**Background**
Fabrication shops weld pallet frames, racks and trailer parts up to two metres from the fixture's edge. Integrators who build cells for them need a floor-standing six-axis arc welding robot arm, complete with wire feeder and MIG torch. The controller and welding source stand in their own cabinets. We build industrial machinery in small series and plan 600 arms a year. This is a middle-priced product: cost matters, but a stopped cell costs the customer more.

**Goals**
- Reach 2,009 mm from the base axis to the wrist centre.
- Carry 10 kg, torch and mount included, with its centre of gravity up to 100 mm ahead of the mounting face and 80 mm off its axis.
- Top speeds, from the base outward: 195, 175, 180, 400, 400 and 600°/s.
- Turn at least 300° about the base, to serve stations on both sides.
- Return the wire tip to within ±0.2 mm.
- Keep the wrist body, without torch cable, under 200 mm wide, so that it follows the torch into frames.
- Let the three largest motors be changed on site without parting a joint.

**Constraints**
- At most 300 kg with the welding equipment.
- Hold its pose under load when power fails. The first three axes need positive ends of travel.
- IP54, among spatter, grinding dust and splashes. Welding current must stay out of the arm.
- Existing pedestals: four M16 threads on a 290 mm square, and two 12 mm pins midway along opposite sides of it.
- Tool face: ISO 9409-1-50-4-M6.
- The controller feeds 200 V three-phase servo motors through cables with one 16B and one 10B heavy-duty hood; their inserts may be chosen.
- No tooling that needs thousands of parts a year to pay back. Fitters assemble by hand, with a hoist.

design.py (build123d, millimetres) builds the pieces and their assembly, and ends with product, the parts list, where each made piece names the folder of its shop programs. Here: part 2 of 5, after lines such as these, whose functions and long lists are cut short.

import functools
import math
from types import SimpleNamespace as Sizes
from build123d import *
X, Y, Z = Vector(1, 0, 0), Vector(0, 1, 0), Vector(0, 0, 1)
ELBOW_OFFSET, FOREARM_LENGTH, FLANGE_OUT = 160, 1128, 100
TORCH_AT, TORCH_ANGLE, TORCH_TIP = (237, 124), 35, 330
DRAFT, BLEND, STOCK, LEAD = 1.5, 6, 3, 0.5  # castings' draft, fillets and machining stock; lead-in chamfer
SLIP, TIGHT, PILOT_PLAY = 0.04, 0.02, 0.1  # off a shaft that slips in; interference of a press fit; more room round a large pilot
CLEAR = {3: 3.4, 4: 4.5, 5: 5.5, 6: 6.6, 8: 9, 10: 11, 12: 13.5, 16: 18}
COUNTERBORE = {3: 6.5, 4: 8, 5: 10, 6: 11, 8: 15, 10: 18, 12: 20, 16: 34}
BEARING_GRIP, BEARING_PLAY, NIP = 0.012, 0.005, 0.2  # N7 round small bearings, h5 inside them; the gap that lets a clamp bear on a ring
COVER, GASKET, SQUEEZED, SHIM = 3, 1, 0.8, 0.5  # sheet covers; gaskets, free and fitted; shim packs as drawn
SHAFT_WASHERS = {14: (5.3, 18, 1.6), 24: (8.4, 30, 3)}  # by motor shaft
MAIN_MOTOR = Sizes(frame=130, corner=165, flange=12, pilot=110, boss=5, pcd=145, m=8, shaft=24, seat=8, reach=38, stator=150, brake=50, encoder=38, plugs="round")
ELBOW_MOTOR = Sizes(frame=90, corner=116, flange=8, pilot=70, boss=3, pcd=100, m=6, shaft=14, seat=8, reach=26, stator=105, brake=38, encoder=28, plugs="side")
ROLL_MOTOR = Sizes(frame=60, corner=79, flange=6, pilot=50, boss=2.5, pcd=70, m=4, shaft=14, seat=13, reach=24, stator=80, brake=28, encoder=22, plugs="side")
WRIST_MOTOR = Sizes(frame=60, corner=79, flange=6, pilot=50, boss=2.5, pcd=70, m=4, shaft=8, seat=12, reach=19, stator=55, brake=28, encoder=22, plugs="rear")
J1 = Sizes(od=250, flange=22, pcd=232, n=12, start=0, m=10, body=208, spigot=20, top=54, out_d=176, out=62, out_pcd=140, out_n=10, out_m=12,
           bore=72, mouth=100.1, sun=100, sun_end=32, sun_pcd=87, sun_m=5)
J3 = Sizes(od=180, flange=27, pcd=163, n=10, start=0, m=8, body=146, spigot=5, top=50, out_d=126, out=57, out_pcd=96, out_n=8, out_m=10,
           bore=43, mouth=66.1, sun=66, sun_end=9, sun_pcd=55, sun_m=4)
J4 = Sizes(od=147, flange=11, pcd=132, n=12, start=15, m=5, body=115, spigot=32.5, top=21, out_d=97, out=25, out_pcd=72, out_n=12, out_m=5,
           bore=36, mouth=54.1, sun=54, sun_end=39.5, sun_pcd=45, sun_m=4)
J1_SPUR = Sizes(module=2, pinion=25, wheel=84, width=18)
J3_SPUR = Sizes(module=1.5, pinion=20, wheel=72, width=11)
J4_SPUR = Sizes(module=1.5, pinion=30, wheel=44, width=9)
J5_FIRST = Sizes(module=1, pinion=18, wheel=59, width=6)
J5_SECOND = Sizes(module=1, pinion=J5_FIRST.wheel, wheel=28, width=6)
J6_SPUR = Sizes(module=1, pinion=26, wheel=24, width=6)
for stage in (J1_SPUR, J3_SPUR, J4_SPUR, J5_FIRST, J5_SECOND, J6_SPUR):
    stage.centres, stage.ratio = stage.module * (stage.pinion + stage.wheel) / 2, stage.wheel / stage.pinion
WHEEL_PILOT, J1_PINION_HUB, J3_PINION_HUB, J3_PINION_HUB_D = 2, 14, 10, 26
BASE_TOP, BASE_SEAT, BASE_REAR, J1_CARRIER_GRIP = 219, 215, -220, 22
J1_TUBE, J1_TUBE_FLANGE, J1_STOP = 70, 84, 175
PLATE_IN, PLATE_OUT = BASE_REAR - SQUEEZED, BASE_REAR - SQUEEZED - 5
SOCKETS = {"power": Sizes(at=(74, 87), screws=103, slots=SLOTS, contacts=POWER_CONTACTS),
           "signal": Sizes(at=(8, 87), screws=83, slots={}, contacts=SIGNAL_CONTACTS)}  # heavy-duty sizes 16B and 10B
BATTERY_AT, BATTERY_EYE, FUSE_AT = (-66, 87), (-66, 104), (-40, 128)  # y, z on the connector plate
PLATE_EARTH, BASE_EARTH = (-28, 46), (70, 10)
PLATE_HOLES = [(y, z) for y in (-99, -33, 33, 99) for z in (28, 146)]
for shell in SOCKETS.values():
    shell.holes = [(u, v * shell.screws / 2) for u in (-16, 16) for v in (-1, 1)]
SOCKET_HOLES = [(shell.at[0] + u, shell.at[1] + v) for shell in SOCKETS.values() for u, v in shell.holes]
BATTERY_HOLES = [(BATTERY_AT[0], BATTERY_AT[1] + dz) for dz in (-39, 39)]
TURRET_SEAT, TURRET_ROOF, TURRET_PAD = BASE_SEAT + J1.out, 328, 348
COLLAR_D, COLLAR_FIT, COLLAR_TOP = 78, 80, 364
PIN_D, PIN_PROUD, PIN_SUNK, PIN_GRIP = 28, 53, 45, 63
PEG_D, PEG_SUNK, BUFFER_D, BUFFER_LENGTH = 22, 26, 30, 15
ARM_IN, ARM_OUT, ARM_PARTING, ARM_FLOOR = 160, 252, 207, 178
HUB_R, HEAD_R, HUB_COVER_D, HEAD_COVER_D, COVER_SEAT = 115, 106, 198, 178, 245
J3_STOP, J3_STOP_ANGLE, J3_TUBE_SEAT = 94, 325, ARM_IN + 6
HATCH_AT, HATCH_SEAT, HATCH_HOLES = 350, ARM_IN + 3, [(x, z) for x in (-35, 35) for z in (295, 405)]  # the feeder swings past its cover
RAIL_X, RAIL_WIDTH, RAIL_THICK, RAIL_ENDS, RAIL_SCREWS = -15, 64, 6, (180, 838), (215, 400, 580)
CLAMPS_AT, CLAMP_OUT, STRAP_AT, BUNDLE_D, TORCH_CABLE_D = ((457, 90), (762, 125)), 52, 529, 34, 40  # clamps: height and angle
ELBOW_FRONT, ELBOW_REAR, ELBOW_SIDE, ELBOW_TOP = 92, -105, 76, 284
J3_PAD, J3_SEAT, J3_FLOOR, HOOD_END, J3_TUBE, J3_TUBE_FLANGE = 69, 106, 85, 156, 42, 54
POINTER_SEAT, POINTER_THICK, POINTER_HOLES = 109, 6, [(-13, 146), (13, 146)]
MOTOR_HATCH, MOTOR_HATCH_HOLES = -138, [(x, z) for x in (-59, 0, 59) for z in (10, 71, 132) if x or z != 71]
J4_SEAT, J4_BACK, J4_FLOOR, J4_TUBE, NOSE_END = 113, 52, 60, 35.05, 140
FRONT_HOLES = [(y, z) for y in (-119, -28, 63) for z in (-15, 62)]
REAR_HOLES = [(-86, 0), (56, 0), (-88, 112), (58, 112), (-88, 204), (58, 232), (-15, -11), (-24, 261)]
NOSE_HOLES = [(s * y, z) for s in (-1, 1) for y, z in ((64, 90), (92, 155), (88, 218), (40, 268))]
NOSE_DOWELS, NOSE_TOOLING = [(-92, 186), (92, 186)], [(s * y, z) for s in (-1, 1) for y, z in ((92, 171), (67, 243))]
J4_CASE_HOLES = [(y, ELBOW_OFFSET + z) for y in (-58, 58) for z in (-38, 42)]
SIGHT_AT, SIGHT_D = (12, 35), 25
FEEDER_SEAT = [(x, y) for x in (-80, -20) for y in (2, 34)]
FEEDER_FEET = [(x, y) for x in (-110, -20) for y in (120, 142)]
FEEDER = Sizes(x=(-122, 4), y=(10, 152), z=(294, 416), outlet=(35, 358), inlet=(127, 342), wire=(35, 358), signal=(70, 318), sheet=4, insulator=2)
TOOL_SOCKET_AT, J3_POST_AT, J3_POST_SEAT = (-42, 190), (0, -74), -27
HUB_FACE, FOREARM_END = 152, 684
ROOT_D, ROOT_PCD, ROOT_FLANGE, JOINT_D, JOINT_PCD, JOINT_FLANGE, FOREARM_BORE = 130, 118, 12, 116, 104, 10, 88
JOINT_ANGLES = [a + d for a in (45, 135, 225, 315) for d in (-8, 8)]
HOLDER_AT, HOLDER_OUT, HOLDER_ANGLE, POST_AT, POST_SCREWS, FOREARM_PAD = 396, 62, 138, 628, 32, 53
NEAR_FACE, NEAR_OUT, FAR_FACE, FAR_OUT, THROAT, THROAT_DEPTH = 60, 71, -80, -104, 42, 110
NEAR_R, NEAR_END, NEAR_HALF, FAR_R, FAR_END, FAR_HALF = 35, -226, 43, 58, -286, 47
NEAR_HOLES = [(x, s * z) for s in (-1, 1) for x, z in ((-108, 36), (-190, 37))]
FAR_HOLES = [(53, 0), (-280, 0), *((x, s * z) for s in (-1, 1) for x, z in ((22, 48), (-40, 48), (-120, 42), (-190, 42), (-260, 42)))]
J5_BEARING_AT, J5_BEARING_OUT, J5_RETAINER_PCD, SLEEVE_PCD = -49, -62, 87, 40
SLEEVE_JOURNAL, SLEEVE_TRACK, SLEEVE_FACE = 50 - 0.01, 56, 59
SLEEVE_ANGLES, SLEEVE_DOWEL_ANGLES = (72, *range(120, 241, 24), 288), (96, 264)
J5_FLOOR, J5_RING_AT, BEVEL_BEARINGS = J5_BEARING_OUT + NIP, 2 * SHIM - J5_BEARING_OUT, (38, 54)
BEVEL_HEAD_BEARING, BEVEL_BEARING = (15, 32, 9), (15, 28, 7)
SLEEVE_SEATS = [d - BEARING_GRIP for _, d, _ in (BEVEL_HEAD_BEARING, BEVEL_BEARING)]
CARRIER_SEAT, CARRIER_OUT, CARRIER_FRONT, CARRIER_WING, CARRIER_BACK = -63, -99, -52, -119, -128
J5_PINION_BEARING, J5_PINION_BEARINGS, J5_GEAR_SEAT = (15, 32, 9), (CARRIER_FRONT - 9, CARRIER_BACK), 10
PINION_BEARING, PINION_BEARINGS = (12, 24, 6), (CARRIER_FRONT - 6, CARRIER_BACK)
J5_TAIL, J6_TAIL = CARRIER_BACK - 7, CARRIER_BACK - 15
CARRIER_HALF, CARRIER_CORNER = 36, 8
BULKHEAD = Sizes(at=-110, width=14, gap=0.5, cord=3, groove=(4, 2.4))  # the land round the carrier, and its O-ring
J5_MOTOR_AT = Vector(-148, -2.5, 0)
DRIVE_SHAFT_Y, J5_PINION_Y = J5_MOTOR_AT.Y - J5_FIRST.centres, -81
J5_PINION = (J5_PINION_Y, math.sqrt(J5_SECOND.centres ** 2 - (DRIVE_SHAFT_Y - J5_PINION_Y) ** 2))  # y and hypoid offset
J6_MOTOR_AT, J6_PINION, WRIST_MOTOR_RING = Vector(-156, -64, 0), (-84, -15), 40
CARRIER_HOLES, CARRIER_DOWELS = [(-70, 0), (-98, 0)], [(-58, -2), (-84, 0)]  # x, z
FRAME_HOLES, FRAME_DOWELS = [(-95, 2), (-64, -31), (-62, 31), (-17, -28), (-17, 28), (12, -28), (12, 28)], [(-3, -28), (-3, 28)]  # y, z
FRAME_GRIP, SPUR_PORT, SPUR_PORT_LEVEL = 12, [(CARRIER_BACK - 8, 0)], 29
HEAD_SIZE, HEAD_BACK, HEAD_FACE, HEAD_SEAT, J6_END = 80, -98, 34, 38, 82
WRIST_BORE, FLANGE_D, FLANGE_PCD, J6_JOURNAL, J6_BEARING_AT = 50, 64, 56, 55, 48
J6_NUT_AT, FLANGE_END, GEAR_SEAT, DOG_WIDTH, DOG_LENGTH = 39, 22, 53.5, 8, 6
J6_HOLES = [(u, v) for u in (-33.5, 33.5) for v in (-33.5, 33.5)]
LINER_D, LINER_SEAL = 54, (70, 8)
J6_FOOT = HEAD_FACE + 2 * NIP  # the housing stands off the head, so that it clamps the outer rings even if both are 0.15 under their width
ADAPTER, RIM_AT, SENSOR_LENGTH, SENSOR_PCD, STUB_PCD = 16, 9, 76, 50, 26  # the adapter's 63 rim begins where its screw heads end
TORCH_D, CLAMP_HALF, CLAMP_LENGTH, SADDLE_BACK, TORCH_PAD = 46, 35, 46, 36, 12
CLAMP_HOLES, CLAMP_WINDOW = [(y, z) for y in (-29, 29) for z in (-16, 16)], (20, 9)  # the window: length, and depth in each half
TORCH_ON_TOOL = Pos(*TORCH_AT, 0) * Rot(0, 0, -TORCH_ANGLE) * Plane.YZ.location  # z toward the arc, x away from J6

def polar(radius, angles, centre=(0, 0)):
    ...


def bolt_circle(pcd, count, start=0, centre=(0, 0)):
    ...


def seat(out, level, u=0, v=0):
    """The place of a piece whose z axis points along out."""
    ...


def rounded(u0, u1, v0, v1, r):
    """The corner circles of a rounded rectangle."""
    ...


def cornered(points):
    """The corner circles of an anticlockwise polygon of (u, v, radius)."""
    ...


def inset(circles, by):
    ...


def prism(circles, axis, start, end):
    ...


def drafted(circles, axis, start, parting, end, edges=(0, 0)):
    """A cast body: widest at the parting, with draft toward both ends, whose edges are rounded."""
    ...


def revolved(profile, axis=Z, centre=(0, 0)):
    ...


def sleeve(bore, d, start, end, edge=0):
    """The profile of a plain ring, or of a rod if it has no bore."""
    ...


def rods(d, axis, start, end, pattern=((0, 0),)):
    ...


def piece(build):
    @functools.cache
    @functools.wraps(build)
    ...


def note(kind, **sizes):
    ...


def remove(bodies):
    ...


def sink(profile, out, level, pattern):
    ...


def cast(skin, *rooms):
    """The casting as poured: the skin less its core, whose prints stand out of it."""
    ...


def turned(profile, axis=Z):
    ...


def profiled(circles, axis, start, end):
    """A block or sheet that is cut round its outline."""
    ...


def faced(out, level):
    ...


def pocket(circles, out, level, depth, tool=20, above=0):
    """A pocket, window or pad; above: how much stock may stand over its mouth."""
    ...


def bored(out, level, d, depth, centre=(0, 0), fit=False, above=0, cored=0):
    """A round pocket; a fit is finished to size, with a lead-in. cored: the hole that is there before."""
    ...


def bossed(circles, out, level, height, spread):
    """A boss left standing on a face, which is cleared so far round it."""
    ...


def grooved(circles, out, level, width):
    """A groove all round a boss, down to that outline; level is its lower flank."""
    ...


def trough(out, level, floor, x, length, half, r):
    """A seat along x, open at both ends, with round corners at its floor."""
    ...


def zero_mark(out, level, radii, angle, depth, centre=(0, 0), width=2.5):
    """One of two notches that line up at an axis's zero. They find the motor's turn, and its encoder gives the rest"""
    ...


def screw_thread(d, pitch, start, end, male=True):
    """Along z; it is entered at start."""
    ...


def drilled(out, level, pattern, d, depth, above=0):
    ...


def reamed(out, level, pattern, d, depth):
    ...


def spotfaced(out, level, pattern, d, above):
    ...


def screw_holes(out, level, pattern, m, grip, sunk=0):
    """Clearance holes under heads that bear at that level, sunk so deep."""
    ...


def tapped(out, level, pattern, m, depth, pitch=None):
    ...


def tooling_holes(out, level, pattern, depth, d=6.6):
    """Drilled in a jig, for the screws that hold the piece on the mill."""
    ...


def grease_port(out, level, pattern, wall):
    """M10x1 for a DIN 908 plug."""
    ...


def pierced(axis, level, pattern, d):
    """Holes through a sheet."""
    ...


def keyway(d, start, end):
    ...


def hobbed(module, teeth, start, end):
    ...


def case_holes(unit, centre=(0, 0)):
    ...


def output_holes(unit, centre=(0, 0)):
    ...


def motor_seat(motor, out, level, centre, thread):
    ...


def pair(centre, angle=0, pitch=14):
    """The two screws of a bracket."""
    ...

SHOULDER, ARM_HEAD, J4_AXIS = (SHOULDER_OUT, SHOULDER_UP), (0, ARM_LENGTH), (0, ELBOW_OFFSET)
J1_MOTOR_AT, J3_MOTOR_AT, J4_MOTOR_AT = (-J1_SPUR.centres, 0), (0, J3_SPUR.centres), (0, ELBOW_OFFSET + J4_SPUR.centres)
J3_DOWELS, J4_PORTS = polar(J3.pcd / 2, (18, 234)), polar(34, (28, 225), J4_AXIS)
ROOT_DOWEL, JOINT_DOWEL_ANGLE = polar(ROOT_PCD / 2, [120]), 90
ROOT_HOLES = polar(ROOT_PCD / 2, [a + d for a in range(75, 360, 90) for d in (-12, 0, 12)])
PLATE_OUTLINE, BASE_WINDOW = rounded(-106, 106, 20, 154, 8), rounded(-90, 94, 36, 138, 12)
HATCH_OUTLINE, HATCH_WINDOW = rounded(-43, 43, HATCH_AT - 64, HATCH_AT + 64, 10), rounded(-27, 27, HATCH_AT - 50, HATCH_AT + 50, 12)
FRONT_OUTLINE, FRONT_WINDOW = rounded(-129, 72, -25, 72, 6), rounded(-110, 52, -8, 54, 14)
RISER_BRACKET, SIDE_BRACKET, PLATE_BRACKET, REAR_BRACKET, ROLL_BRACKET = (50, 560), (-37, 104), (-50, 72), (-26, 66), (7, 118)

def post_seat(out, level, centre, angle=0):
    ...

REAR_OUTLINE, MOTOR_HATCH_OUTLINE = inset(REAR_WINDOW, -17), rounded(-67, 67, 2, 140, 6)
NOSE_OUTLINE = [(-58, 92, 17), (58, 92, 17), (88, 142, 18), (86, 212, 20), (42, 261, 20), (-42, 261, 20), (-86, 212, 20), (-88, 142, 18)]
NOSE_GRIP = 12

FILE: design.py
@piece
def make_elbow_nose():
    """The eight-sided front of the elbow, which rises in a cone round the J4 reducer."""
    with BuildPart() as nose:
        start = ELBOW_FRONT - STOCK
        add(drafted(NOSE_OUTLINE, X, start, start, NOSE_END + 5))
        add(revolved([(0, 80), (300, 80), (300, 100), (236, 108, -40), (166, NOSE_END, -8), (0, NOSE_END)], X, J4_AXIS), mode=Mode.INTERSECT)
        remove(revolved([(0, 85), (108, 85), (110, J4_SEAT + STOCK), (140, J4_SEAT + STOCK), (142, 145), (0, 145)], X, J4_AXIS))
        cast(nose.part)
        tooling_holes(-X, start, NOSE_TOOLING, NOSE_END - start)
        tooling_holes(-X, start, NOSE_TOOLING[::2], 9, d=15)
        faced(-X, ELBOW_FRONT)
        tapped(-X, ELBOW_FRONT, J4_CASE_HOLES, 6, 12)
        reamed(-X, ELBOW_FRONT, NOSE_DOWELS, 6, 9)
        bored(X, J4_SEAT, J4.od + 2, 0, J4_AXIS, above=NOSE_END - J4_SEAT, cored=104)
        bored(X, J4_SEAT, J4.body + PILOT_PLAY, J4_SEAT - ELBOW_FRONT + 0.5, J4_AXIS, fit=True, cored=104)
        tapped(X, J4_SEAT, case_holes(J4, J4_AXIS), J4.m, 11)
        screw_holes(-X, ELBOW_FRONT, NOSE_HOLES, 8, NOSE_GRIP)
        spotfaced(X, ELBOW_FRONT + NOSE_GRIP, NOSE_HOLES, COUNTERBORE[8], 37)
        zero_mark(X, NOSE_END, (73, 87), 90, 2, J4_AXIS)
    return nose.part


@piece
def make_forearm():
    """A gently tapered tube with a flange at each end, and pads for the cable holder and the tie post."""
    start, end = HUB_FACE - STOCK, FOREARM_END + STOCK
    with BuildPart() as tube:
        add(revolved([(0, start - 3), (ROOT_D, start - 3), (ROOT_D, 166, -2), (106, 168, -4), (105, 300), (97, 660, -14), (JOINT_D, 668, -3),
                      (JOINT_D, end + 3), (0, end + 3)], X))
        add(drafted(rounded(start - 1, end + 1, -80, 80, 5), Z, -70, 0, 70), mode=Mode.INTERSECT)
        add(drafted(rounded(HOLDER_AT - 52, HOLDER_AT + 52, -16, 16, 10), Z, 40, 40, FOREARM_PAD + 2))
        fillet(tube.edges(Select.NEW), BLEND)
        add(drafted([(POST_AT, 0, 23)], Z, -FOREARM_PAD - 2, -38, -38))
        fillet(tube.edges(Select.NEW), BLEND)
        cast(tube.part, revolved([(0, start - 43), (80, start - 40), (82, 175), (89, 200), (88, 300), (82, 650), (80, end + 40), (0, end + 43)], X))
        for out, level in ((-X, HUB_FACE), (X, FOREARM_END)):
            faced(out, level)
            bored(out, level, FOREARM_BORE, 5, fit=True, cored=78)
        drilled(-X, HUB_FACE, ROOT_HOLES, CLEAR[5], ROOT_FLANGE + 0.3)
        back_faced(-X, HUB_FACE + ROOT_FLANGE, 108, ROOT_D)
        reamed(-X, HUB_FACE, ROOT_DOWEL, 4, 7)
        reamed(X, FOREARM_END, polar(JOINT_PCD / 2, [JOINT_DOWEL_ANGLE + 90 - HOLDER_ANGLE]), 4 - TIGHT, 6)
        tapped(X, FOREARM_END, polar(JOINT_PCD / 2, [a + 90 - HOLDER_ANGLE for a in JOINT_ANGLES]), 5, 11.5)
        pocket(rounded(HOLDER_AT - 70, HOLDER_AT + 70, -30, 30, 11), Z, FOREARM_PAD, 0, above=2)
        tapped(Z, FOREARM_PAD, pair((HOLDER_AT, 0), 0, 76), 6, 13)
        post_seat(-Z, -FOREARM_PAD, (POST_AT, 0))
    return tube.part


def back_faced(out, level, neck, d, width=8):
    """The ring behind a flange on which screw heads bear."""
    note("back_faced", out=out, level=level, neck=neck, d=d, width=width)
    sink(sleeve(neck, d + 4, -width, 0), out, level, [(0, 0)])


def cheek(r, end, half, knee):
    """The side outline of a wrist cheek: round on J5, straight from the knee back, slightly pointed at the rear for draft."""
    return [(0, 0, r), (knee, half - math.copysign(200, half - r), math.copysign(200, half - r)), (end + 11, half - 9, 9), (end + 20, 0, 20),
            (end + 11, 9 - half, 9), (knee, math.copysign(200, half - r) - half, math.copysign(200, half - r))]


NEAR_CHEEK, FAR_CHEEK = cheek(NEAR_R, NEAR_END, NEAR_HALF, -125), cheek(FAR_R, FAR_END, FAR_HALF, -105)
WRIST_END = FOREARM_END - FOREARM_LENGTH
LAND_OUT, LAND_HALF = CARRIER_OUT - BULKHEAD.gap, CARRIER_HALF + BULKHEAD.gap
LAND, LAND_BACK, LAND_FRONT = rounded(LAND_OUT, CARRIER_SEAT, -LAND_HALF, LAND_HALF, CARRIER_CORNER), BULKHEAD.at - BULKHEAD.width / 2, BULKHEAD.at + BULKHEAD.width / 2


@piece
def make_wrist_housing():
    """Flange, tube, motor room, the thick gear cheek and the slim steady cheek."""
    plan = [(-382, -14, 10), (-282, FAR_FACE + 7, 10), (70, FAR_FACE + 2, 5), (70, -THROAT - 5, 5), (6 - THROAT_DEPTH, 6 - THROAT, -6),
            (6 - THROAT_DEPTH, THROAT - 6, -6), (70, THROAT + 5, 5), (70, NEAR_FACE - 2, 5), (-382, NEAR_FACE - 7, 10)]
    with BuildPart() as housing:
        add(prism(NEAR_CHEEK, Y, 0, 70))
        add(prism(FAR_CHEEK, Y, -90, -57))
        add(prism([(0, 0, 51), (-90, 244, -200), (-325, 4, 40), (-375, 0, 22), (-325, -4, 40), (-90, -244, -200)], Y, -76, 0))
        add(drafted(plan, Z, -70, 0, 70), mode=Mode.INTERSECT)
        add(revolved([(0, WRIST_END - 9), (JOINT_D, WRIST_END - 9), (JOINT_D, WRIST_END + 12, -2), (92, WRIST_END + 14, -3), (98, -290), (98, -220, -200),
                      (82, -113), (0, -112)], X) & drafted(rounded(WRIST_END - 7, 0, -80, 80, 5), Z, -70, 0, 70))
        cast(housing.part,
             revolved([(0, WRIST_END - 48), (76, WRIST_END - 45), (78, WRIST_END + 20), (84, -290), (84, -220), (68, -130), (0, -128)], X),
             drafted([(-335, -18, 8), (-276, -63, 8), (-122, -65, 6), (-122, 44, 6), (-211, 44, 6), (-224, 26, -6)], Z, -37.5, 0, 37.5, (4, 4)),
             drafted(rounded(-275, -122, -115, CARRIER_SEAT - 3, 5), Z, -35.5, 0, 35.5),
             drafted(rounded(-140, -40, -114, CARRIER_SEAT - 2.5, 5), Z, -34, 0, 34, (3, 3)),
             drafted(rounded(-214, -128, 20, 90, 6), Z, -28, 0, 28, (4, 4)))
        faced(-Y, FAR_FACE)
        bored(-Y, FAR_FACE, 96, J5_FLOOR - FAR_FACE)
        bored(-Y, J5_FLOOR, 80, J5_BEARING_AT - J5_FLOOR, fit=True)
        bored(-Y, J5_BEARING_AT, 68, 8, fit=True)
        for ends in ((J6_MOTOR_AT.X - 10, LAND_BACK), (LAND_FRONT, -20)):
            pocket(rounded(*ends, -37.2, 37.2, 7), -Y, FAR_FACE, CARRIER_SEAT - FAR_FACE, tool=12)
        trough(-Y, FAR_FACE, CARRIER_SEAT, BULKHEAD.at, BULKHEAD.width + 16, LAND_HALF, CARRIER_CORNER)
        tapped(-Y, FAR_FACE, FAR_HOLES, 4, 9.5)
        tapped(-Y, J5_FLOOR, bolt_circle(J5_RETAINER_PCD, 8, 22.5), 3, 6.5)
        tapped(-Y, CARRIER_SEAT, CARRIER_HOLES, 6, 12)
        reamed(-Y, CARRIER_SEAT, CARRIER_DOWELS, 6 - TIGHT, 8)
        faced(Y, NEAR_FACE)
        bored(Y, NEAR_FACE, 37 - TIGHT, 12, fit=True)
        bored(Y, NEAR_FACE - 12, 33, 7)
        tapped(Y, NEAR_FACE, NEAR_HOLES, 4, 8.5)
        zero_mark(Y, NEAR_FACE, (NEAR_R + 1, NEAR_R + 4), 270, NEAR_FACE - THROAT, width=5)
        spigot(-X, WRIST_END, FOREARM_BORE - SLIP, 4, JOINT_D)
        drilled(-X, WRIST_END, polar(JOINT_PCD / 2, JOINT_ANGLES), CLEAR[5], JOINT_FLANGE + 0.3)
        back_faced(-X, WRIST_END + JOINT_FLANGE, 94, JOINT_D)
        reamed(-X, WRIST_END, polar(JOINT_PCD / 2, [JOINT_DOWEL_ANGLE]), 4, 7)
    return housing.part


def spigot(out, level, d, height, flange):
    """A round boss left standing on a face."""
    faced(out, level + sum(out) * height)
    note("spigot", out=out, level=level, d=d, height=height, flange=flange)
    sink([(d, 0), (flange + 4, 0), (flange + 4, height), (d - 2 * LEAD, height), (d, height - LEAD)], out, level, [(0, 0)])


GEAR_COVER_GRIP, SIDE_COVER_GRIP, WRIST_PORTS = 21.5, 5, [(24, 0), (-24, 0)]
TELL_TALE = [(-220, 0)]  # grease behind this screw tells of a failed motor seal
GEAR_ROOM = [(0, 0, 47.5), (-105, 237.5, -200), (-269, 31.5, 6), (-269, -31.5, 6), (-105, -237.5, -200)]
# A wall across the side cover closes the gasket round the motor window, between the four screws
SIDE_ROOMS = [rounded(-213, -128, -28, 28, 8), [(0, 0, 26), (-110, 19, 8), (-110, -19, 8)]]


@piece
def make_gear_cover():
    with BuildPart() as cover:
        start = FAR_FACE + 2
        add(drafted(FAR_CHEEK, Y, FAR_OUT, start, start, (5, 0)))
        room = drafted(GEAR_ROOM, Y, FAR_OUT + 4.5, start, start + 20, (5, 0))
        rib = drafted(rounded(LAND_BACK, LAND_FRONT, -44, 44, 3), Y, FAR_OUT + 2, FAR_OUT + 2, start)
        room -= rib - drafted(rounded(LAND_BACK - 20, LAND_FRONT + 20, 2 - LAND_HALF, LAND_HALF - 2, 10), Y, LAND_OUT + STOCK, start + 1, start + 1, (6, 0))
        cast(cover.part, room - [drafted([(*at, 11)], Y, FAR_OUT + 2, FAR_OUT + 2, FAR_OUT + wall) for at, wall in zip(WRIST_PORTS + TELL_TALE, (11, 11, 7))])
        tooling_holes(-Y, FAR_OUT, WRIST_PORTS + TELL_TALE, 12, d=5)
        faced(Y, FAR_FACE)
        trough(Y, FAR_FACE, LAND_OUT + SQUEEZED, BULKHEAD.at, BULKHEAD.width + 2, LAND_HALF, CARRIER_CORNER)
        drilled(Y, FAR_FACE, FAR_HOLES, CLEAR[4], GEAR_COVER_GRIP + 0.3)
        for x, z in FAR_HOLES:
            out = Vector(x * (x > 0 or z == 0), z).normalized() * 8
            pocket([(x, z, 4), (x + out.X, z + out.Y, 4)], -Y, FAR_OUT, FAR_FACE - GEAR_COVER_GRIP - FAR_OUT, tool=6)
        spotfaced(-Y, FAR_OUT + 1.5, WRIST_PORTS, 18, 2)
        grease_port(-Y, FAR_OUT + 1.5, WRIST_PORTS, 10)
        tapped(-Y, FAR_OUT, TELL_TALE, 6, 9)
    return cover.part


@piece
def make_side_cover():
    with BuildPart() as cover:
        start = NEAR_FACE - 2
        add(drafted(NEAR_CHEEK, Y, start, start, NEAR_OUT, (0, 5)))
        cast(cover.part, *(drafted(room, Y, start - 20, start, NEAR_FACE + 5, (0, 3)) for room in SIDE_ROOMS))
        faced(-Y, NEAR_FACE)
        spotfaced(Y, NEAR_FACE + SIDE_COVER_GRIP, NEAR_HOLES, 14, 6)
        screw_holes(Y, NEAR_FACE + SIDE_COVER_GRIP, NEAR_HOLES, 4, SIDE_COVER_GRIP)
    return cover.part


HEAD_SECTION = rounded(-HEAD_SIZE / 2, HEAD_SIZE / 2, -HEAD_SIZE / 2, HEAD_SIZE / 2, 3)
TRUNNION_HOLES = bolt_circle(14, 3, 60)
SLEEVE_HOLES, SLEEVE_DOWELS = polar(SLEEVE_PCD / 2, SLEEVE_ANGLES), polar(SLEEVE_PCD / 2, SLEEVE_DOWEL_ANGLES)


@piece
def make_wrist_head():
    with BuildPart() as head:
        profiled(HEAD_SECTION, X, HEAD_BACK, HEAD_FACE)
        bored(X, HEAD_FACE, 76, 4, fit=True)
        bored(X, HEAD_FACE - 4, 72, 20)
        bored(X, HEAD_FACE - 24, 55, 43)
        bored(-X, HEAD_BACK, *LINER_SEAL, fit=True)
        bored(-X, HEAD_BACK + LINER_SEAL[1], 56, 58)
        tapped(X, HEAD_FACE, J6_HOLES, 4, 10)
        bored(-Y, -HEAD_SIZE / 2, 50, 2, fit=True)
        bored(-Y, -HEAD_SEAT, 32, 18)
        tapped(-Y, -HEAD_SEAT, SLEEVE_HOLES, 4, 8)
        reamed(-Y, -HEAD_SEAT, SLEEVE_DOWELS, 5, 7)
        zero_mark(Y, HEAD_SIZE / 2, (NEAR_R - 2, HEAD_SIZE / 2 + 1), 270, 1.5)
        bored(Y, HEAD_SIZE / 2, 25, 2, fit=True)
        tapped(Y, HEAD_SEAT, TRUNNION_HOLES, 4, 7.2)
    return head.part


# ======== Gears, shafts and tubes
def spur(module, teeth, width, bore, hub=0, hub_d=0, keyed=True, washer_at=0):
    """A spur gear; the hub keeps its teeth off a bearing. washer_at: the floor of the recess for an end washer."""
    d, edge, end = module * (teeth + 2), 0.3, hub + width
    hub_d, recess = hub_d or round(1.6 * bore), SHAFT_WASHERS[bore][1] + 1 if washer_at else bore
    with BuildPart() as gear:
        turned([(bore, 0, edge), *([(hub_d, 0), (hub_d, hub)] if hub else []), (d, hub, edge), (d, end, edge), (recess, end, edge),
                *([(recess, washer_at), (bore, washer_at)] if washer_at else [])])
        if keyed:
            keyway(bore, 0, end)
        hobbed(module, teeth, hub, end)
    return gear.part


def bolted_pinion(stage, motor, hub, hub_d=0):
    """A screw in the end of the motor's shaft draws it against the shoulder."""
    return spur(stage.module, stage.pinion, stage.width + 2, motor.shaft, hub, hub_d, washer_at=motor.reach - motor.seat + 2 * NIP)


def sun_holes(unit):
    return bolt_circle(unit.sun_pcd, 6)


def centre_wheel(stage, unit, grip, tooling=()):
    """The hollow wheel that is piloted on a reducer's input."""
    d, floor = stage.module * (stage.wheel + 2), stage.width - WHEEL_PILOT
    with BuildPart() as wheel:
        turned([(unit.bore, 0, 0.3), (d, 0, LEAD), (d, stage.width, LEAD), (unit.sun, stage.width, 0.3), (unit.sun, floor), (unit.bore, floor)])
        screw_holes(-Z, floor - grip, sun_holes(unit), unit.sun_m, grip, sunk=floor - grip)
        if tooling:
            tooling_holes(Z, stage.width, tooling, stage.width + 3, d=8)
        hobbed(stage.module, stage.wheel, 0, stage.width)
    return wheel.part


J1_WHEEL_GRIP, J3_WHEEL_GRIP, J4_WHEEL_GRIP = 10, 4.5, 7
J1_WHEEL_TOOLING = bolt_circle(132, 6, 30)


@piece
def make_j1_pinion():
    return bolted_pinion(J1_SPUR, MAIN_MOTOR, J1_PINION_HUB)


@piece
def make_j1_wheel():
    return centre_wheel(J1_SPUR, J1, J1_WHEEL_GRIP, J1_WHEEL_TOOLING)


@piece
def make_j3_pinion():
    return bolted_pinion(J3_SPUR, ELBOW_MOTOR, J3_PINION_HUB, J3_PINION_HUB_D)


@piece
def make_j3_wheel():
    return centre_wheel(J3_SPUR, J3, J3_WHEEL_GRIP)


@piece
def make_j4_pinion():
    return spur(J4_SPUR.module, J4_SPUR.pinion, J4_SPUR.width + 2, ROLL_MOTOR.shaft)


@piece
def make_j4_wheel():
    return centre_wheel(J4_SPUR, J4, J4_WHEEL_GRIP)


@piece
def make_j6_motor_gear():
    """It has two teeth more than its mate, to make up for the speed that J5 takes from J6."""
    return spur(J6_SPUR.module, J6_SPUR.pinion, J6_SPUR.width, WRIST_MOTOR.shaft, hub=1)


@piece
def make_j6_pinion_gear():
    return spur(J6_SPUR.module, J6_SPUR.wheel, J6_SPUR.width, WRIST_MOTOR.shaft, hub=1)


@piece
def make_j5_motor_gear():
    return spur(J5_FIRST.module, J5_FIRST.pinion, J5_FIRST.width, WRIST_MOTOR.shaft, hub=1)


@piece
def make_drive_shaft_gear():
    """The idler between the J5 motor and its hypoid pinion; no torque passes to its shaft."""
    return spur(J5_SECOND.module, J5_SECOND.pinion, J5_SECOND.width, WRIST_MOTOR.shaft, keyed=False)


@piece
def make_j5_pinion_gear():
    return spur(J5_SECOND.module, J5_SECOND.wheel, J5_SECOND.width, J5_GEAR_SEAT, hub=1, hub_d=19)


JOURNAL, SHAFT_BEARINGS = 6 - BEARING_PLAY, (8.5, -5.5)
SHAFT_STEPS = (SHAFT_BEARINGS[1], SHAFT_BEARINGS[1] + 5 + NIP, SHAFT_BEARINGS[0], SHAFT_BEARINGS[0] + 5)
# Outline, floor and top of the keys: DIN 6885 A 3x3x6, A 2x2x6 and B 4x4x10.
LOOSE_KEYS = {"J5": ([(0, 2.3, 1.5), (0, 5.3, 1.5)], 3.2, 6.2), "J6": ([(0, 1.8, 1), (0, 5.8, 1)], 2.8, 4.8), "bevel": (rounded(-2, 2, 61.5, 71.5, 0.2), 3.5, 7.5)}


@piece
def make_drive_shaft():
    start, back, front, end = SHAFT_STEPS
    with BuildPart() as shaft:
        turned([(0, start), (JOURNAL, start, 0.3), (JOURNAL, back), (8 + TIGHT, back, 0.3), (8 + TIGHT, front, 0.3), (JOURNAL, front), (JOURNAL, end, 0.3), (0, end)])
    return shaft.part


def seal_track(d, end, way, under, lip):
    """The corners of a DIN 3760 lead-in at the end that points that way; the track, lip behind the end, is hardened and ground."""
    shoulder = end - way * 1.1 * under
    note("track", d=d, shoulder=shoulder, lip=end - way * lip)
    return [(d, shoulder), (d - under, end)][::way]


def cable_tube(bore, d, length, flange, thick, under, lip):
    """Keeps the harness out of the grease; an O-ring in the reducer's carrier seals its flange and presses it home."""
    with BuildPart() as tube:
        turned([(bore, 0, 1.5), (flange - SLIP, 0, LEAD), (flange - SLIP, thick), (d, thick), *seal_track(d, length, 1, under, lip), (bore, length, LEAD)])
    return tube.part


@piece
def make_j1_cable_tube():
    return cable_tube(J1_TUBE - 8, J1_TUBE, TURRET_ROOF + 20 - BASE_SEAT, J1_TUBE_FLANGE, 3.9, 4.5, 14.5)


@piece
def make_j3_cable_tube():
    return cable_tube(J3_TUBE - 6, J3_TUBE, J3_TUBE_SEAT - J3_PAD, J3_TUBE_FLANGE, 2.9, 3.5, 5.5)


@piece
def make_j3_tube_liner():
    """Lines the J3 tube and stands out of both ends with a round mouth; its flange lies captive between tube and upper arm."""
    d, bore, mouth, end = J3_TUBE - 6.3, J3_TUBE - 10, J3_TUBE_SEAT - ARM_FLOOR - 4, J3_TUBE_SEAT - ELBOW_SIDE + 21
    with BuildPart() as liner:
        turned([(bore, mouth, -4), (J3_TUBE - 0.5, mouth, LEAD), (J3_TUBE - 0.5, -2.7), (45.5, -2.7), (45.5, 0), (d, 0), (d, end, 0.3), (bore, end, -1.2)])
    return liner.part


@piece
def make_j1_boot_collar():
    """Pressed into the turret over the J1 seal; the boot's cuff is clamped on it."""
    d, bore, start = COLLAR_FIT + 4 * TIGHT, J1_TUBE + 2, TURRET_ROOF + 10
    with BuildPart() as collar:
        turned([(bore, start, 0.3), (d, start, LEAD), (d, TURRET_PAD - 1), (COLLAR_D, TURRET_PAD + 2), (COLLAR_D, COLLAR_TOP, 1), (bore, COLLAR_TOP, LEAD)])
    return collar.part


@piece
def make_j4_cable_tube():
    with BuildPart() as tube:
        turned([(30, J4_BACK, LEAD), *seal_track(J4_TUBE, J4_BACK, -1, 3, 5.5), (J4_TUBE, HUB_FACE, 0.8), (30, HUB_FACE, 0.8)])
    return tube.part

@piece
def make_j4_hub():
    """Joins the J4 reducer's output to the forearm."""
    face = J4_SEAT + J4.out
    with BuildPart() as hub:
        turned([(35, face, LEAD), (J4.out_d, face), (J4.out_d, face - 3, LEAD), (ROOT_D, face - 3, 1), (ROOT_D, HUB_FACE, LEAD), (FOREARM_BORE - SLIP, HUB_FACE),
                (FOREARM_BORE - SLIP, HUB_FACE + 4, LEAD), (35, HUB_FACE + 4, 3)])
        screw_holes(Z, face + 9, output_holes(J4), J4.out_m, 9, sunk=9)
        tapped(Z, HUB_FACE, ROOT_HOLES, 5, 10)
        reamed(Z, HUB_FACE, ROOT_DOWEL, 4 - TIGHT, 6)
        zero_mark(Z, HUB_FACE, (ROOT_D / 2, ROOT_D / 2 + 2), 180 - HOLDER_ANGLE, 7)
    return hub.part


@piece
def make_j4_gear_case():
    depth = ELBOW_FRONT - J4_FLOOR
    with BuildPart() as case:
        profiled([(*J4_AXIS, 65), (*J4_CASE_HOLES[2], 9), (*J4_CASE_HOLES[3], 9), (24, 238, 12), (-24, 238, 12), (*J4_CASE_HOLES[1], 9), (*J4_CASE_HOLES[0], 9)],
                 X, J4_BACK, ELBOW_FRONT)
        bored(X, ELBOW_FRONT, J4.body + PILOT_PLAY, 12.5, J4_AXIS, fit=True)
        bored(X, ELBOW_FRONT - 12.5, 71, depth - 12.5, J4_AXIS)
        bored(X, ELBOW_FRONT, 52, depth, J4_MOTOR_AT)
        bored(X, J4_FLOOR, 37, 2, J4_AXIS)
        bored(X, J4_FLOOR, ROLL_MOTOR.pilot - 1, 6, J4_MOTOR_AT)  # the pinion comes out with its motor
        motor_seat(ROLL_MOTOR, -X, J4_BACK, J4_MOTOR_AT, 11.5)
        bored(-X, J4_BACK, 47, 7, J4_AXIS, fit=True)
        screw_holes(-X, J4_BACK, J4_CASE_HOLES, 6, ELBOW_FRONT - J4_BACK)
        tapped(-X, J4_BACK, pair(ROLL_BRACKET), 5, 10)
        for port in J4_PORTS:
            bored(X, ELBOW_FRONT - 12.5, 18, depth - 12.5, port)
        grease_port(-X, J4_BACK, J4_PORTS, J4_FLOOR - J4_BACK)
    return case.part


@piece
def make_pinion_carrier():
    """Holds both hypoid pinions; its wing closes the spur gear case. Its O-ring parts the grease from the motors."""
    with BuildPart() as carrier:
        profiled(rounded(CARRIER_OUT, 20, -CARRIER_HALF, CARRIER_HALF, CARRIER_CORNER), X, CARRIER_BACK, CARRIER_FRONT)
        pocket(rounded(CARRIER_SEAT + 1, 35, -50, 50, 11), X, CARRIER_FRONT, CARRIER_FRONT - CARRIER_WING)
        bossed(rounded(CARRIER_OUT, CARRIER_SEAT, -CARRIER_HALF, CARRIER_HALF, CARRIER_CORNER), X, CARRIER_WING, CARRIER_FRONT - CARRIER_WING, 8)
        grooved(inset(LAND, BULKHEAD.groove[1]), X, BULKHEAD.at - BULKHEAD.groove[0] / 2, BULKHEAD.groove[0])
        for centre, (_, d, width), through in ((J5_PINION, J5_PINION_BEARING, 23), (J6_PINION, PINION_BEARING, 19)):
            for out, level in ((X, CARRIER_FRONT), (-X, CARRIER_BACK)):
                bored(out, level, d - BEARING_GRIP, width, centre, fit=True)
            drilled(X, CARRIER_FRONT - width, [centre], through, CARRIER_FRONT - CARRIER_BACK - 2 * width + 1)
        bored(-X, CARRIER_BACK, 13 - BEARING_GRIP, 5.5, (DRIVE_SHAFT_Y, 0), fit=True)
        bored(-X, CARRIER_BACK + 5.5, 10, 1, (DRIVE_SHAFT_Y, 0))
        tapped(-X, CARRIER_BACK, FRAME_HOLES, 4, 10.5)
        reamed(-X, CARRIER_BACK, FRAME_DOWELS, 4 - TIGHT, 6)
        screw_holes(-Y, CARRIER_SEAT - 30, CARRIER_HOLES, 6, 30, sunk=6)
        reamed(Y, CARRIER_SEAT, CARRIER_DOWELS, 6, 8.5)
    return carrier.part


@piece
def make_motor_bracket():
    """The closed case of the wrist's spur gears, with both motors on its back. Grease goes in at its plug, and on through the pinion bearings to the ring gears."""
    back, (edge_y, edge_z) = J6_MOTOR_AT.X, FRAME_HOLES[0]
    with BuildPart() as bracket:
        profiled(rounded(CARRIER_OUT, SPUR_PORT_LEVEL, -CARRIER_HALF, CARRIER_HALF, CARRIER_CORNER), X, back, CARRIER_BACK)
        for centre, teeth, depth in (((DRIVE_SHAFT_Y, 0), J5_FIRST.wheel, 8), ((J5_MOTOR_AT.Y, 0), J5_FIRST.pinion, 18), (J5_PINION, J5_SECOND.wheel, 14.5),
                                     ((J6_MOTOR_AT.Y, 0), J6_SPUR.pinion, 26), (J6_PINION, J6_SPUR.wheel, 16)):
            bored(X, CARRIER_BACK, teeth + 3, depth, centre)
        bored(X, CARRIER_BACK, 9, 8, (-70, -13))  # takes off the knife edge between two chambers
        bored(X, CARRIER_BACK - 16, 14, 4, J6_PINION)
        bored(X, CARRIER_BACK - 8, 13 - BEARING_GRIP, 5.5, (DRIVE_SHAFT_Y, 0), fit=True)
        bored(X, CARRIER_BACK - 13.5, 10, 1, (DRIVE_SHAFT_Y, 0))
        reamed(X, CARRIER_BACK, FRAME_DOWELS, 4, 6.5)
        pocket(rounded(-34, 45, -50, 50, 11), -X, back, J5_MOTOR_AT.X - back)
        for at in (J5_MOTOR_AT, J6_MOTOR_AT):
            motor_seat(WRIST_MOTOR, -X, at.X, (at.Y, 0), 7.2)
            bored(-X, at.X + WRIST_MOTOR.boss + 0.5, WRIST_MOTOR_RING + 4, O_GROOVE - 0.5, (at.Y, 0))
        drilled(X, CARRIER_BACK, FRAME_HOLES, CLEAR[4], FRAME_GRIP + 0.3)
        spotfaced(-X, CARRIER_BACK - FRAME_GRIP, FRAME_HOLES[1:], COUNTERBORE[4], CARRIER_BACK - FRAME_GRIP - back)
        pocket([(edge_y, edge_z, 4), (edge_y - 8, edge_z, 4)], -X, back, CARRIER_BACK - FRAME_GRIP - back, tool=6)
        grease_port(Y, SPUR_PORT_LEVEL, SPUR_PORT, 22)
    return bracket.part


def spacer(bore, d, length, edge=0.3):
    with BuildPart() as ring:
        turned(sleeve(bore, d, 0, length, edge))
    return ring.part


@piece
def make_pinion_spacer():
    return spacer(8.2, 15, J5_TAIL - J6_TAIL)


@piece
def make_pinion_sleeve():
    """Carries the end screw's clamp past the balls; it is lapped at the bench until its bearings have no play."""
    return spacer(13, 16, PINION_BEARINGS[0] - PINION_BEARINGS[1] - PINION_BEARING[2], edge=0)


@piece
def make_j5_pinion_sleeve():
    """Does the same under the J5 pinion's nut."""
    return spacer(16, 20, J5_PINION_BEARINGS[0] - J5_PINION_BEARINGS[1] - J5_PINION_BEARING[2], edge=0)


@piece
def make_bevel_spacer():
    """Does the same on the bevel pinion."""
    return spacer(15.2, 19, BEVEL_BEARINGS[1] - BEVEL_BEARINGS[0] - BEVEL_HEAD_BEARING[2])


@piece
def make_j5_sleeve():
    """Measured from the wrist's centre. Its hardened collar lies on the head, runs in the lip seal and backs the J5 bearing; its bore carries the J6 bevel pinion."""
    d, start, face, end = SLEEVE_JOURNAL, HEAD_SEAT + NIP, SLEEVE_FACE, BEVEL_BEARINGS[1] + BEVEL_BEARING[2]
    (wide, bore), shoulder = SLEEVE_SEATS, BEVEL_BEARINGS[0] + BEVEL_HEAD_BEARING[2]
    with BuildPart() as part:
        turned([(wide, start, LEAD), (d, start, 0.3), (d, HEAD_SIZE / 2), (SLEEVE_TRACK, HEAD_SIZE / 2, 0.3), (SLEEVE_TRACK, -J5_BEARING_AT, LEAD), (d, -J5_BEARING_AT),
                (d, face, LEAD), (33, face), (33, end, 0.3), (bore, end, LEAD), (bore, BEVEL_BEARINGS[1]), (25, BEVEL_BEARINGS[1]), (25, shoulder), (wide, shoulder)])
        drilled(Z, face, SLEEVE_HOLES, CLEAR[4], face - start + 0.3)
        reamed(Z, face, SLEEVE_DOWELS, 5 - TIGHT, face - start + 0.5)
    return part.part


@piece
def make_trunnion():
    with BuildPart() as trunnion:
        turned([(0, 0), (25 - 0.01, 0, LEAD), (25 - 0.01, 17.5), (28.5, 17.5), (28.5, 20, LEAD), (0, 20)])  # it floats in the steady bearing
        screw_holes(Z, 14, TRUNNION_HOLES, 4, 14, sunk=6)
    return trunnion.part


J6_FLANGE = 9


@piece
def make_j6_housing():
    with BuildPart() as housing:
        profiled(HEAD_SECTION, X, J6_FOOT, J6_END)
        spigot(X, HEAD_FACE + J6_FLANGE, HEAD_SIZE - 0.5, J6_END - HEAD_FACE - J6_FLANGE, 112)
        bored(-X, J6_FOOT, 72, J6_BEARING_AT + 18 - J6_FOOT, fit=True)
        bored(-X, J6_BEARING_AT + 18, 67, 12)
        bored(X, J6_END, 72, 5, fit=True)
        drilled(-X, J6_FOOT, J6_HOLES, CLEAR[4], J6_FLANGE + 0.3)
        zero_mark(X, J6_END, (HEAD_SIZE / 2 - 0.5, HEAD_SIZE / 2 + 2), 180, 5)
    return housing.part


FLANGE_HOLES, FLANGE_PIN, SENSOR_PIN = bolt_circle(FLANGE_PCD, 8, 22.5), polar(FLANGE_PCD / 2, [45]), polar(SENSOR_PCD / 2, [135])


def end_slots(level, radius, width, depth):
    """Four slots across the lower end of a ring."""
    for inner, outer in zip(bolt_circle(2 * radius - 8, 4), bolt_circle(2 * radius + 8, 4)):
        pocket([(*inner, width / 2), (*outer, width / 2)], -Z, level, depth, tool=5)


@piece
def make_tool_flange():
    """A nut holds it in its bearings; the bevel gear drives it by four dogs."""
    shoulder, d = J6_BEARING_AT + 18, GEAR_SEAT + 2 * TIGHT
    with BuildPart() as flange:
        turned([(WRIST_BORE, FLANGE_END, 0.3), (d, FLANGE_END, LEAD), (d, J6_NUT_AT), (J6_JOURNAL, J6_NUT_AT + 1), (J6_JOURNAL, shoulder), (60, shoulder), (60, shoulder + 1),
                (FLANGE_D - TIGHT, shoulder + 1, 1), (FLANGE_D - TIGHT, FLANGE_OUT, LEAD), (WRIST_BORE, FLANGE_OUT)])
        screw_thread(J6_JOURNAL, 1, J6_NUT_AT, J6_BEARING_AT - NIP)
        end_slots(FLANGE_END, WRIST_BORE / 2, DOG_WIDTH, DOG_LENGTH + 1)
        tapped(Z, FLANGE_OUT, FLANGE_HOLES, 4, 8.5)
        reamed(Z, FLANGE_OUT, FLANGE_PIN, 4 - TIGHT, 6)
        zero_mark(Z, FLANGE_OUT, (FLANGE_D / 2, FLANGE_D / 2 + 2), 180, 12)
    return flange.part


@piece
def make_j6_bearing_nut():
    """M55x1. It draws the inner rings of the matched pair together, which sets their preload, and is secured with thread lock."""
    end = J6_BEARING_AT
    with BuildPart() as nut:
        turned([(55, J6_NUT_AT), (64, J6_NUT_AT, LEAD), (64, end - 1), (60, end - 1), (60, end), (55.6, end), (55.6, end - 2), (55, end - 2)])
        screw_thread(55, 1, end - 2, J6_NUT_AT, male=False)
        end_slots(J6_NUT_AT, 36.5, 6, 3)
    return nut.part


@piece
def make_j6_retaining_ring():
    """Centres the J6 housing, whose screws clamp the outer rings against it."""
    with BuildPart() as ring:
        turned([(71, 30), (76 - SLIP, 30, LEAD), (76 - SLIP, HEAD_FACE - NIP), (72 - SLIP, HEAD_FACE - NIP), (72 - SLIP, J6_BEARING_AT, LEAD), (66, J6_BEARING_AT, LEAD), (66, 32.5)])
    return ring.part


@piece
def make_bore_liner():
    """Pressed into the bevel gear, up to the flange, and turns with them; a lip seal in the back of the head runs on it."""
    d = LINER_D + 3 * TIGHT
    with BuildPart() as liner:
        turned([(WRIST_BORE, HEAD_BACK, 0.3), *seal_track(d, HEAD_BACK, -1, 2, LINER_SEAL[1] - 1.5), (d, FLANGE_END, LEAD), (WRIST_BORE, FLANGE_END, 0.3)])
    return liner.part


@piece
def make_stop_pin():
    """Its socket takes the blow; the screw only keeps it in."""
    length = PIN_SUNK + PIN_PROUD
    with BuildPart() as pin:
        turned([(CLEAR[8], 0), (PIN_D - SLIP, 0, LEAD), (PIN_D - SLIP, length, LEAD), (CLEAR[8], length)])
        spotfaced(Z, PIN_GRIP, [(0, 0)], 14, length - PIN_GRIP)
    return pin.part


@piece
def make_stop_peg():
    """Pressed to the floor of its socket; the head keeps the urethane sleeve on."""
    d = PEG_D + 2 * TIGHT
    with BuildPart() as peg:
        turned([(0, -PEG_SUNK), (d, -PEG_SUNK, 1), (d, BUFFER_LENGTH), (PEG_D + 2, BUFFER_LENGTH), (PEG_D + 2, BUFFER_LENGTH + 2, LEAD), (0, BUFFER_LENGTH + 2)])
    return peg.part


def tie_post(length, eye):
    """A round cap; cables are tied through the eye of its stem."""
    with BuildPart() as post:
        turned([(0, -length), (14, -length, 1), (14, -6), (21.8, -6, LEAD), (21.8, 0), (42, 0), (42, 3, 1), (0, 3)])
        screw_holes(Z, 3, pair((0, 0), 0, POST_SCREWS), 4, 3)
        drilled(Y, 7, [(0, -eye)], 6, 14.3)
    return post.part


@piece
def make_tie_post():
    """Under the forearm, for the wrist cables, and in the upper arm below J3."""
    return tie_post(44, 38)


@piece
def make_j3_tie_post():
    """Under the elbow. It holds the harness on the J3 axis at the far wall, so that the twist spreads over the elbow's whole width"""
    return tie_post(15, 10)


# ======== Torch mount
@piece
def make_adapter_disc():
    """From the hollow flange to ISO 9409-1-50-4-M6."""
    with BuildPart() as disc:
        turned([(31.5, 0, LEAD), (FLANGE_D, 0), (FLANGE_D, -3, LEAD), (69, -3, LEAD), (69, RIM_AT, LEAD), (63 - SLIP, RIM_AT), (63 - SLIP, ADAPTER, LEAD),
                (31.5, ADAPTER, LEAD)])
        screw_holes(Z, 5, FLANGE_HOLES, 4, 5, sunk=ADAPTER - 5)
        tapped(Z, ADAPTER, bolt_circle(SENSOR_PCD, 4), 6, ADAPTER + 2)
        reamed(Z, ADAPTER, FLANGE_PIN, 4.1, ADAPTER + 0.5)
        reamed(Z, ADAPTER, SENSOR_PIN, 6 - TIGHT, 8)
    return disc.part


STUB_END, ARM_HOLES = FLANGE_OUT + ADAPTER + SENSOR_LENGTH, [(-9, -10), (9, -10)]
STUB_DOWELS, SADDLE_DOWELS = bolt_circle(STUB_PCD, 2, 90), [(-14, -17.5), (14, -2.5)]
STUB_FACE = TORCH_ON_TOOL.inverse() * seat(X, STUB_END)


@piece
def make_torch_arm():
    """Reaches from the sensor's stub out to the saddle."""
    toe, heel = ((STUB_FACE * Pos(-19, 0, z)).position for z in (TORCH_PAD, 0))
    run = 1 / math.tan(math.radians(TORCH_ANGLE))
    with BuildPart() as arm:
        profiled(cornered([(toe.X, toe.Z, 3), (heel.X, heel.Z, 1), (heel.X + (heel.Z + 22) * run, -22, 20), (-SADDLE_BACK, -22, 1), (-SADDLE_BACK, 2, 1),
                           (toe.X + (toe.Z - 2) * run, 2, 20)]), Y, -18, 18)
        remove([hole.moved(STUB_FACE) for hole in rods(CLEAR[5], Z, -1, TORCH_PAD + 1, bolt_circle(STUB_PCD, 4, 45))])
        remove([hole.moved(STUB_FACE) for hole in rods(4 - TIGHT, Z, -1, TORCH_PAD + 1, STUB_DOWELS)])
        tapped(X, -SADDLE_BACK, ARM_HOLES, 6, 12)
        reamed(X, -SADDLE_BACK, SADDLE_DOWELS, 4 - TIGHT, 6)
    return arm.part


def clamp_half(back):
    """Half of a split block, 0.5 short of the torch's axis."""
    lip = TORCH_D / 2 + 1.6
    return [(5 - back, 5 - CLAMP_HALF, 5), (-2, 1.5 - CLAMP_HALF, 1.5), (-2, -lip, 1.5), (0, 0, -TORCH_D / 2), (-2, lip, 1.5), (-2, CLAMP_HALF - 1.5, 1.5),
            (5 - back, CLAMP_HALF - 5, 5)]


def clamp_window():
    length, depth = CLAMP_WINDOW
    pocket(rounded(-CLAMP_HALF - 9, CLAMP_HALF + 9, -length / 2, length / 2, 7), X, -0.5, depth, tool=12)


@piece
def make_torch_saddle():
    with BuildPart() as saddle:
        profiled(clamp_half(SADDLE_BACK), Z, -CLAMP_LENGTH / 2, CLAMP_LENGTH / 2)
        clamp_window()
        tapped(X, -0.5, CLAMP_HOLES, 5, 12)
        screw_holes(X, 6 - SADDLE_BACK, ARM_HOLES, 6, 6, sunk=14)
        reamed(-X, -SADDLE_BACK, SADDLE_DOWELS, 4, 7)
    return saddle.part


@piece
def make_torch_cap():
    with BuildPart() as cap:
        profiled(clamp_half(31), Z, -CLAMP_LENGTH / 2, CLAMP_LENGTH / 2)
        clamp_window()
        screw_holes(-X, -20, CLAMP_HOLES, 5, 19.5, sunk=11)
    return cap.part


# ======== Sheet metal
@piece
def make_elbow_front_cover():
    with BuildPart() as cover:
        profiled(FRONT_OUTLINE, X, ELBOW_FRONT, ELBOW_FRONT + COVER)
        pierced(X, ELBOW_FRONT, FRONT_HOLES, CLEAR[5])
        pierced(X, ELBOW_FRONT, [SIGHT_AT], SIGHT_D)
    return cover.part


@piece
def make_elbow_rear_cover():
    with BuildPart() as cover:
        profiled(REAR_OUTLINE, X, ELBOW_REAR - COVER, ELBOW_REAR)
        pierced(X, ELBOW_REAR, REAR_HOLES + pair(REAR_BRACKET, 90), CLEAR[5])
        pierced(X, ELBOW_REAR, [TOOL_SOCKET_AT], 16.2)
    return cover.part


@piece
def make_elbow_side_cover():
    with BuildPart() as cover:
        profiled(MOTOR_HATCH_OUTLINE, Y, MOTOR_HATCH - COVER, MOTOR_HATCH)
        pierced(Y, MOTOR_HATCH, MOTOR_HATCH_HOLES, CLEAR[5])
    return cover.part


@piece
def make_shoulder_cover():
    with BuildPart() as cover:
        profiled([(0, 0, HUB_COVER_D / 2)], Z, 0, COVER)
        pierced(Z, 0, bolt_circle(HUB_COVER_D - 13, 6), CLEAR[5])
        pierced(Z, 0, [(0, 0)], 60)
    return cover.part


@piece
def make_arm_head_cover():
    with BuildPart() as cover:
        profiled([(0, 0, HEAD_COVER_D / 2)], Z, 0, COVER)
        pierced(Z, 0, bolt_circle(HEAD_COVER_D - 13, 6), CLEAR[5])
    return cover.part


HATCH_BRACKET = (0, HATCH_AT - 14)


@piece
def make_hatch_cover():
    with BuildPart() as cover:
        profiled(HATCH_OUTLINE, Y, HATCH_SEAT - COVER, HATCH_SEAT)
        pierced(Y, HATCH_SEAT, HATCH_HOLES + pair(HATCH_BRACKET, 90), CLEAR[5])
    return cover.part


@piece
def make_connector_plate():
    with BuildPart() as plate:
        profiled(PLATE_OUTLINE, X, PLATE_OUT, PLATE_IN)
        pierced(X, PLATE_IN, PLATE_HOLES, CLEAR[5])
        pierced(X, PLATE_IN, [BATTERY_EYE], 12)
        for shell in SOCKETS.values():
            (y, z), half = shell.at, shell.screws / 2 - 8.5
            remove(prism(rounded(y - 17.5, y + 17.5, z - half, z + half, 3), X, PLATE_OUT, PLATE_IN))
        tapped(X, PLATE_IN, SOCKET_HOLES + BATTERY_HOLES, 4, 6.5)
        tapped(X, PLATE_IN, [*pair(PLATE_BRACKET, 90), PLATE_EARTH], 5, 7)
        tapped(X, PLATE_IN, [FUSE_AT], 12, 7.5, pitch=1)
    return plate.part


@piece
def make_j5_bearing_retainer():
    with BuildPart() as ring:
        profiled([(0, 0, 47.5)], Z, 0, 2.5)
        pierced(Z, 0, [(0, 0)], 70)
        pierced(Z, 0, bolt_circle(J5_RETAINER_PCD, 8, 22.5), CLEAR[3])
    return ring.part


@piece
def make_hose_rail():
    with BuildPart() as rail:
        profiled(rounded(RAIL_X - RAIL_WIDTH / 2, RAIL_X + RAIL_WIDTH / 2, *RAIL_ENDS, 8), Y, ARM_OUT, ARM_OUT + RAIL_THICK)
        pierced(Y, ARM_OUT, [(RAIL_X, z) for z in RAIL_SCREWS], CLEAR[8])
        tapped(Y, ARM_OUT + RAIL_THICK, [hole for z, angle in CLAMPS_AT for hole in pair((RAIL_X, z), angle, 52)], 6, 8)
    return rail.part


FEEDER_OUTLINE = cornered([(-122, -10, 6), (42, -10, 6), (42, 76, 6), (4, 76, 6), (4, FEEDER.y[1], 6), (-122, FEEDER.y[1], 6)])
FEEDER_FLOOR, INSULATING_BUSH = ELBOW_TOP + FEEDER.sheet + FEEDER.insulator, Sizes(d=9, flange=15, thick=2)


@piece
def make_feeder_bracket():
    with BuildPart() as plate:
        profiled(FEEDER_OUTLINE, Z, ELBOW_TOP, ELBOW_TOP + FEEDER.sheet)
        pierced(Z, ELBOW_TOP, FEEDER_SEAT, CLEAR[6])
        pierced(Z, ELBOW_TOP, FEEDER_FEET, INSULATING_BUSH.d + 0.4)
    return plate.part


@piece
def make_feeder_insulator():
    """With the bushes round the feeder's screws, it keeps welding current out of the arm"""
    with BuildPart() as plate:
        profiled(FEEDER_OUTLINE, Z, FEEDER_FLOOR - FEEDER.insulator, FEEDER_FLOOR)
        pierced(Z, FEEDER_FLOOR, FEEDER_SEAT, 12)
        pierced(Z, FEEDER_FLOOR, FEEDER_FEET, CLEAR[6])
    return plate.part


@piece
def make_j3_zero_pointer():
    """The black plate on the hood; its notch meets the upper arm's at the axis's zero."""
    with BuildPart() as plate:
        profiled([(-20, 142, 4), (20, 142, 4), (20, 154, 4), (4, 157, 1), (0, 157, -1.5), (-4, 157, 1), (-20, 154, 4)], Z, POINTER_SEAT, POINTER_SEAT + POINTER_THICK)
        pierced(Z, POINTER_SEAT, POINTER_HOLES, CLEAR[5])
    return plate.part
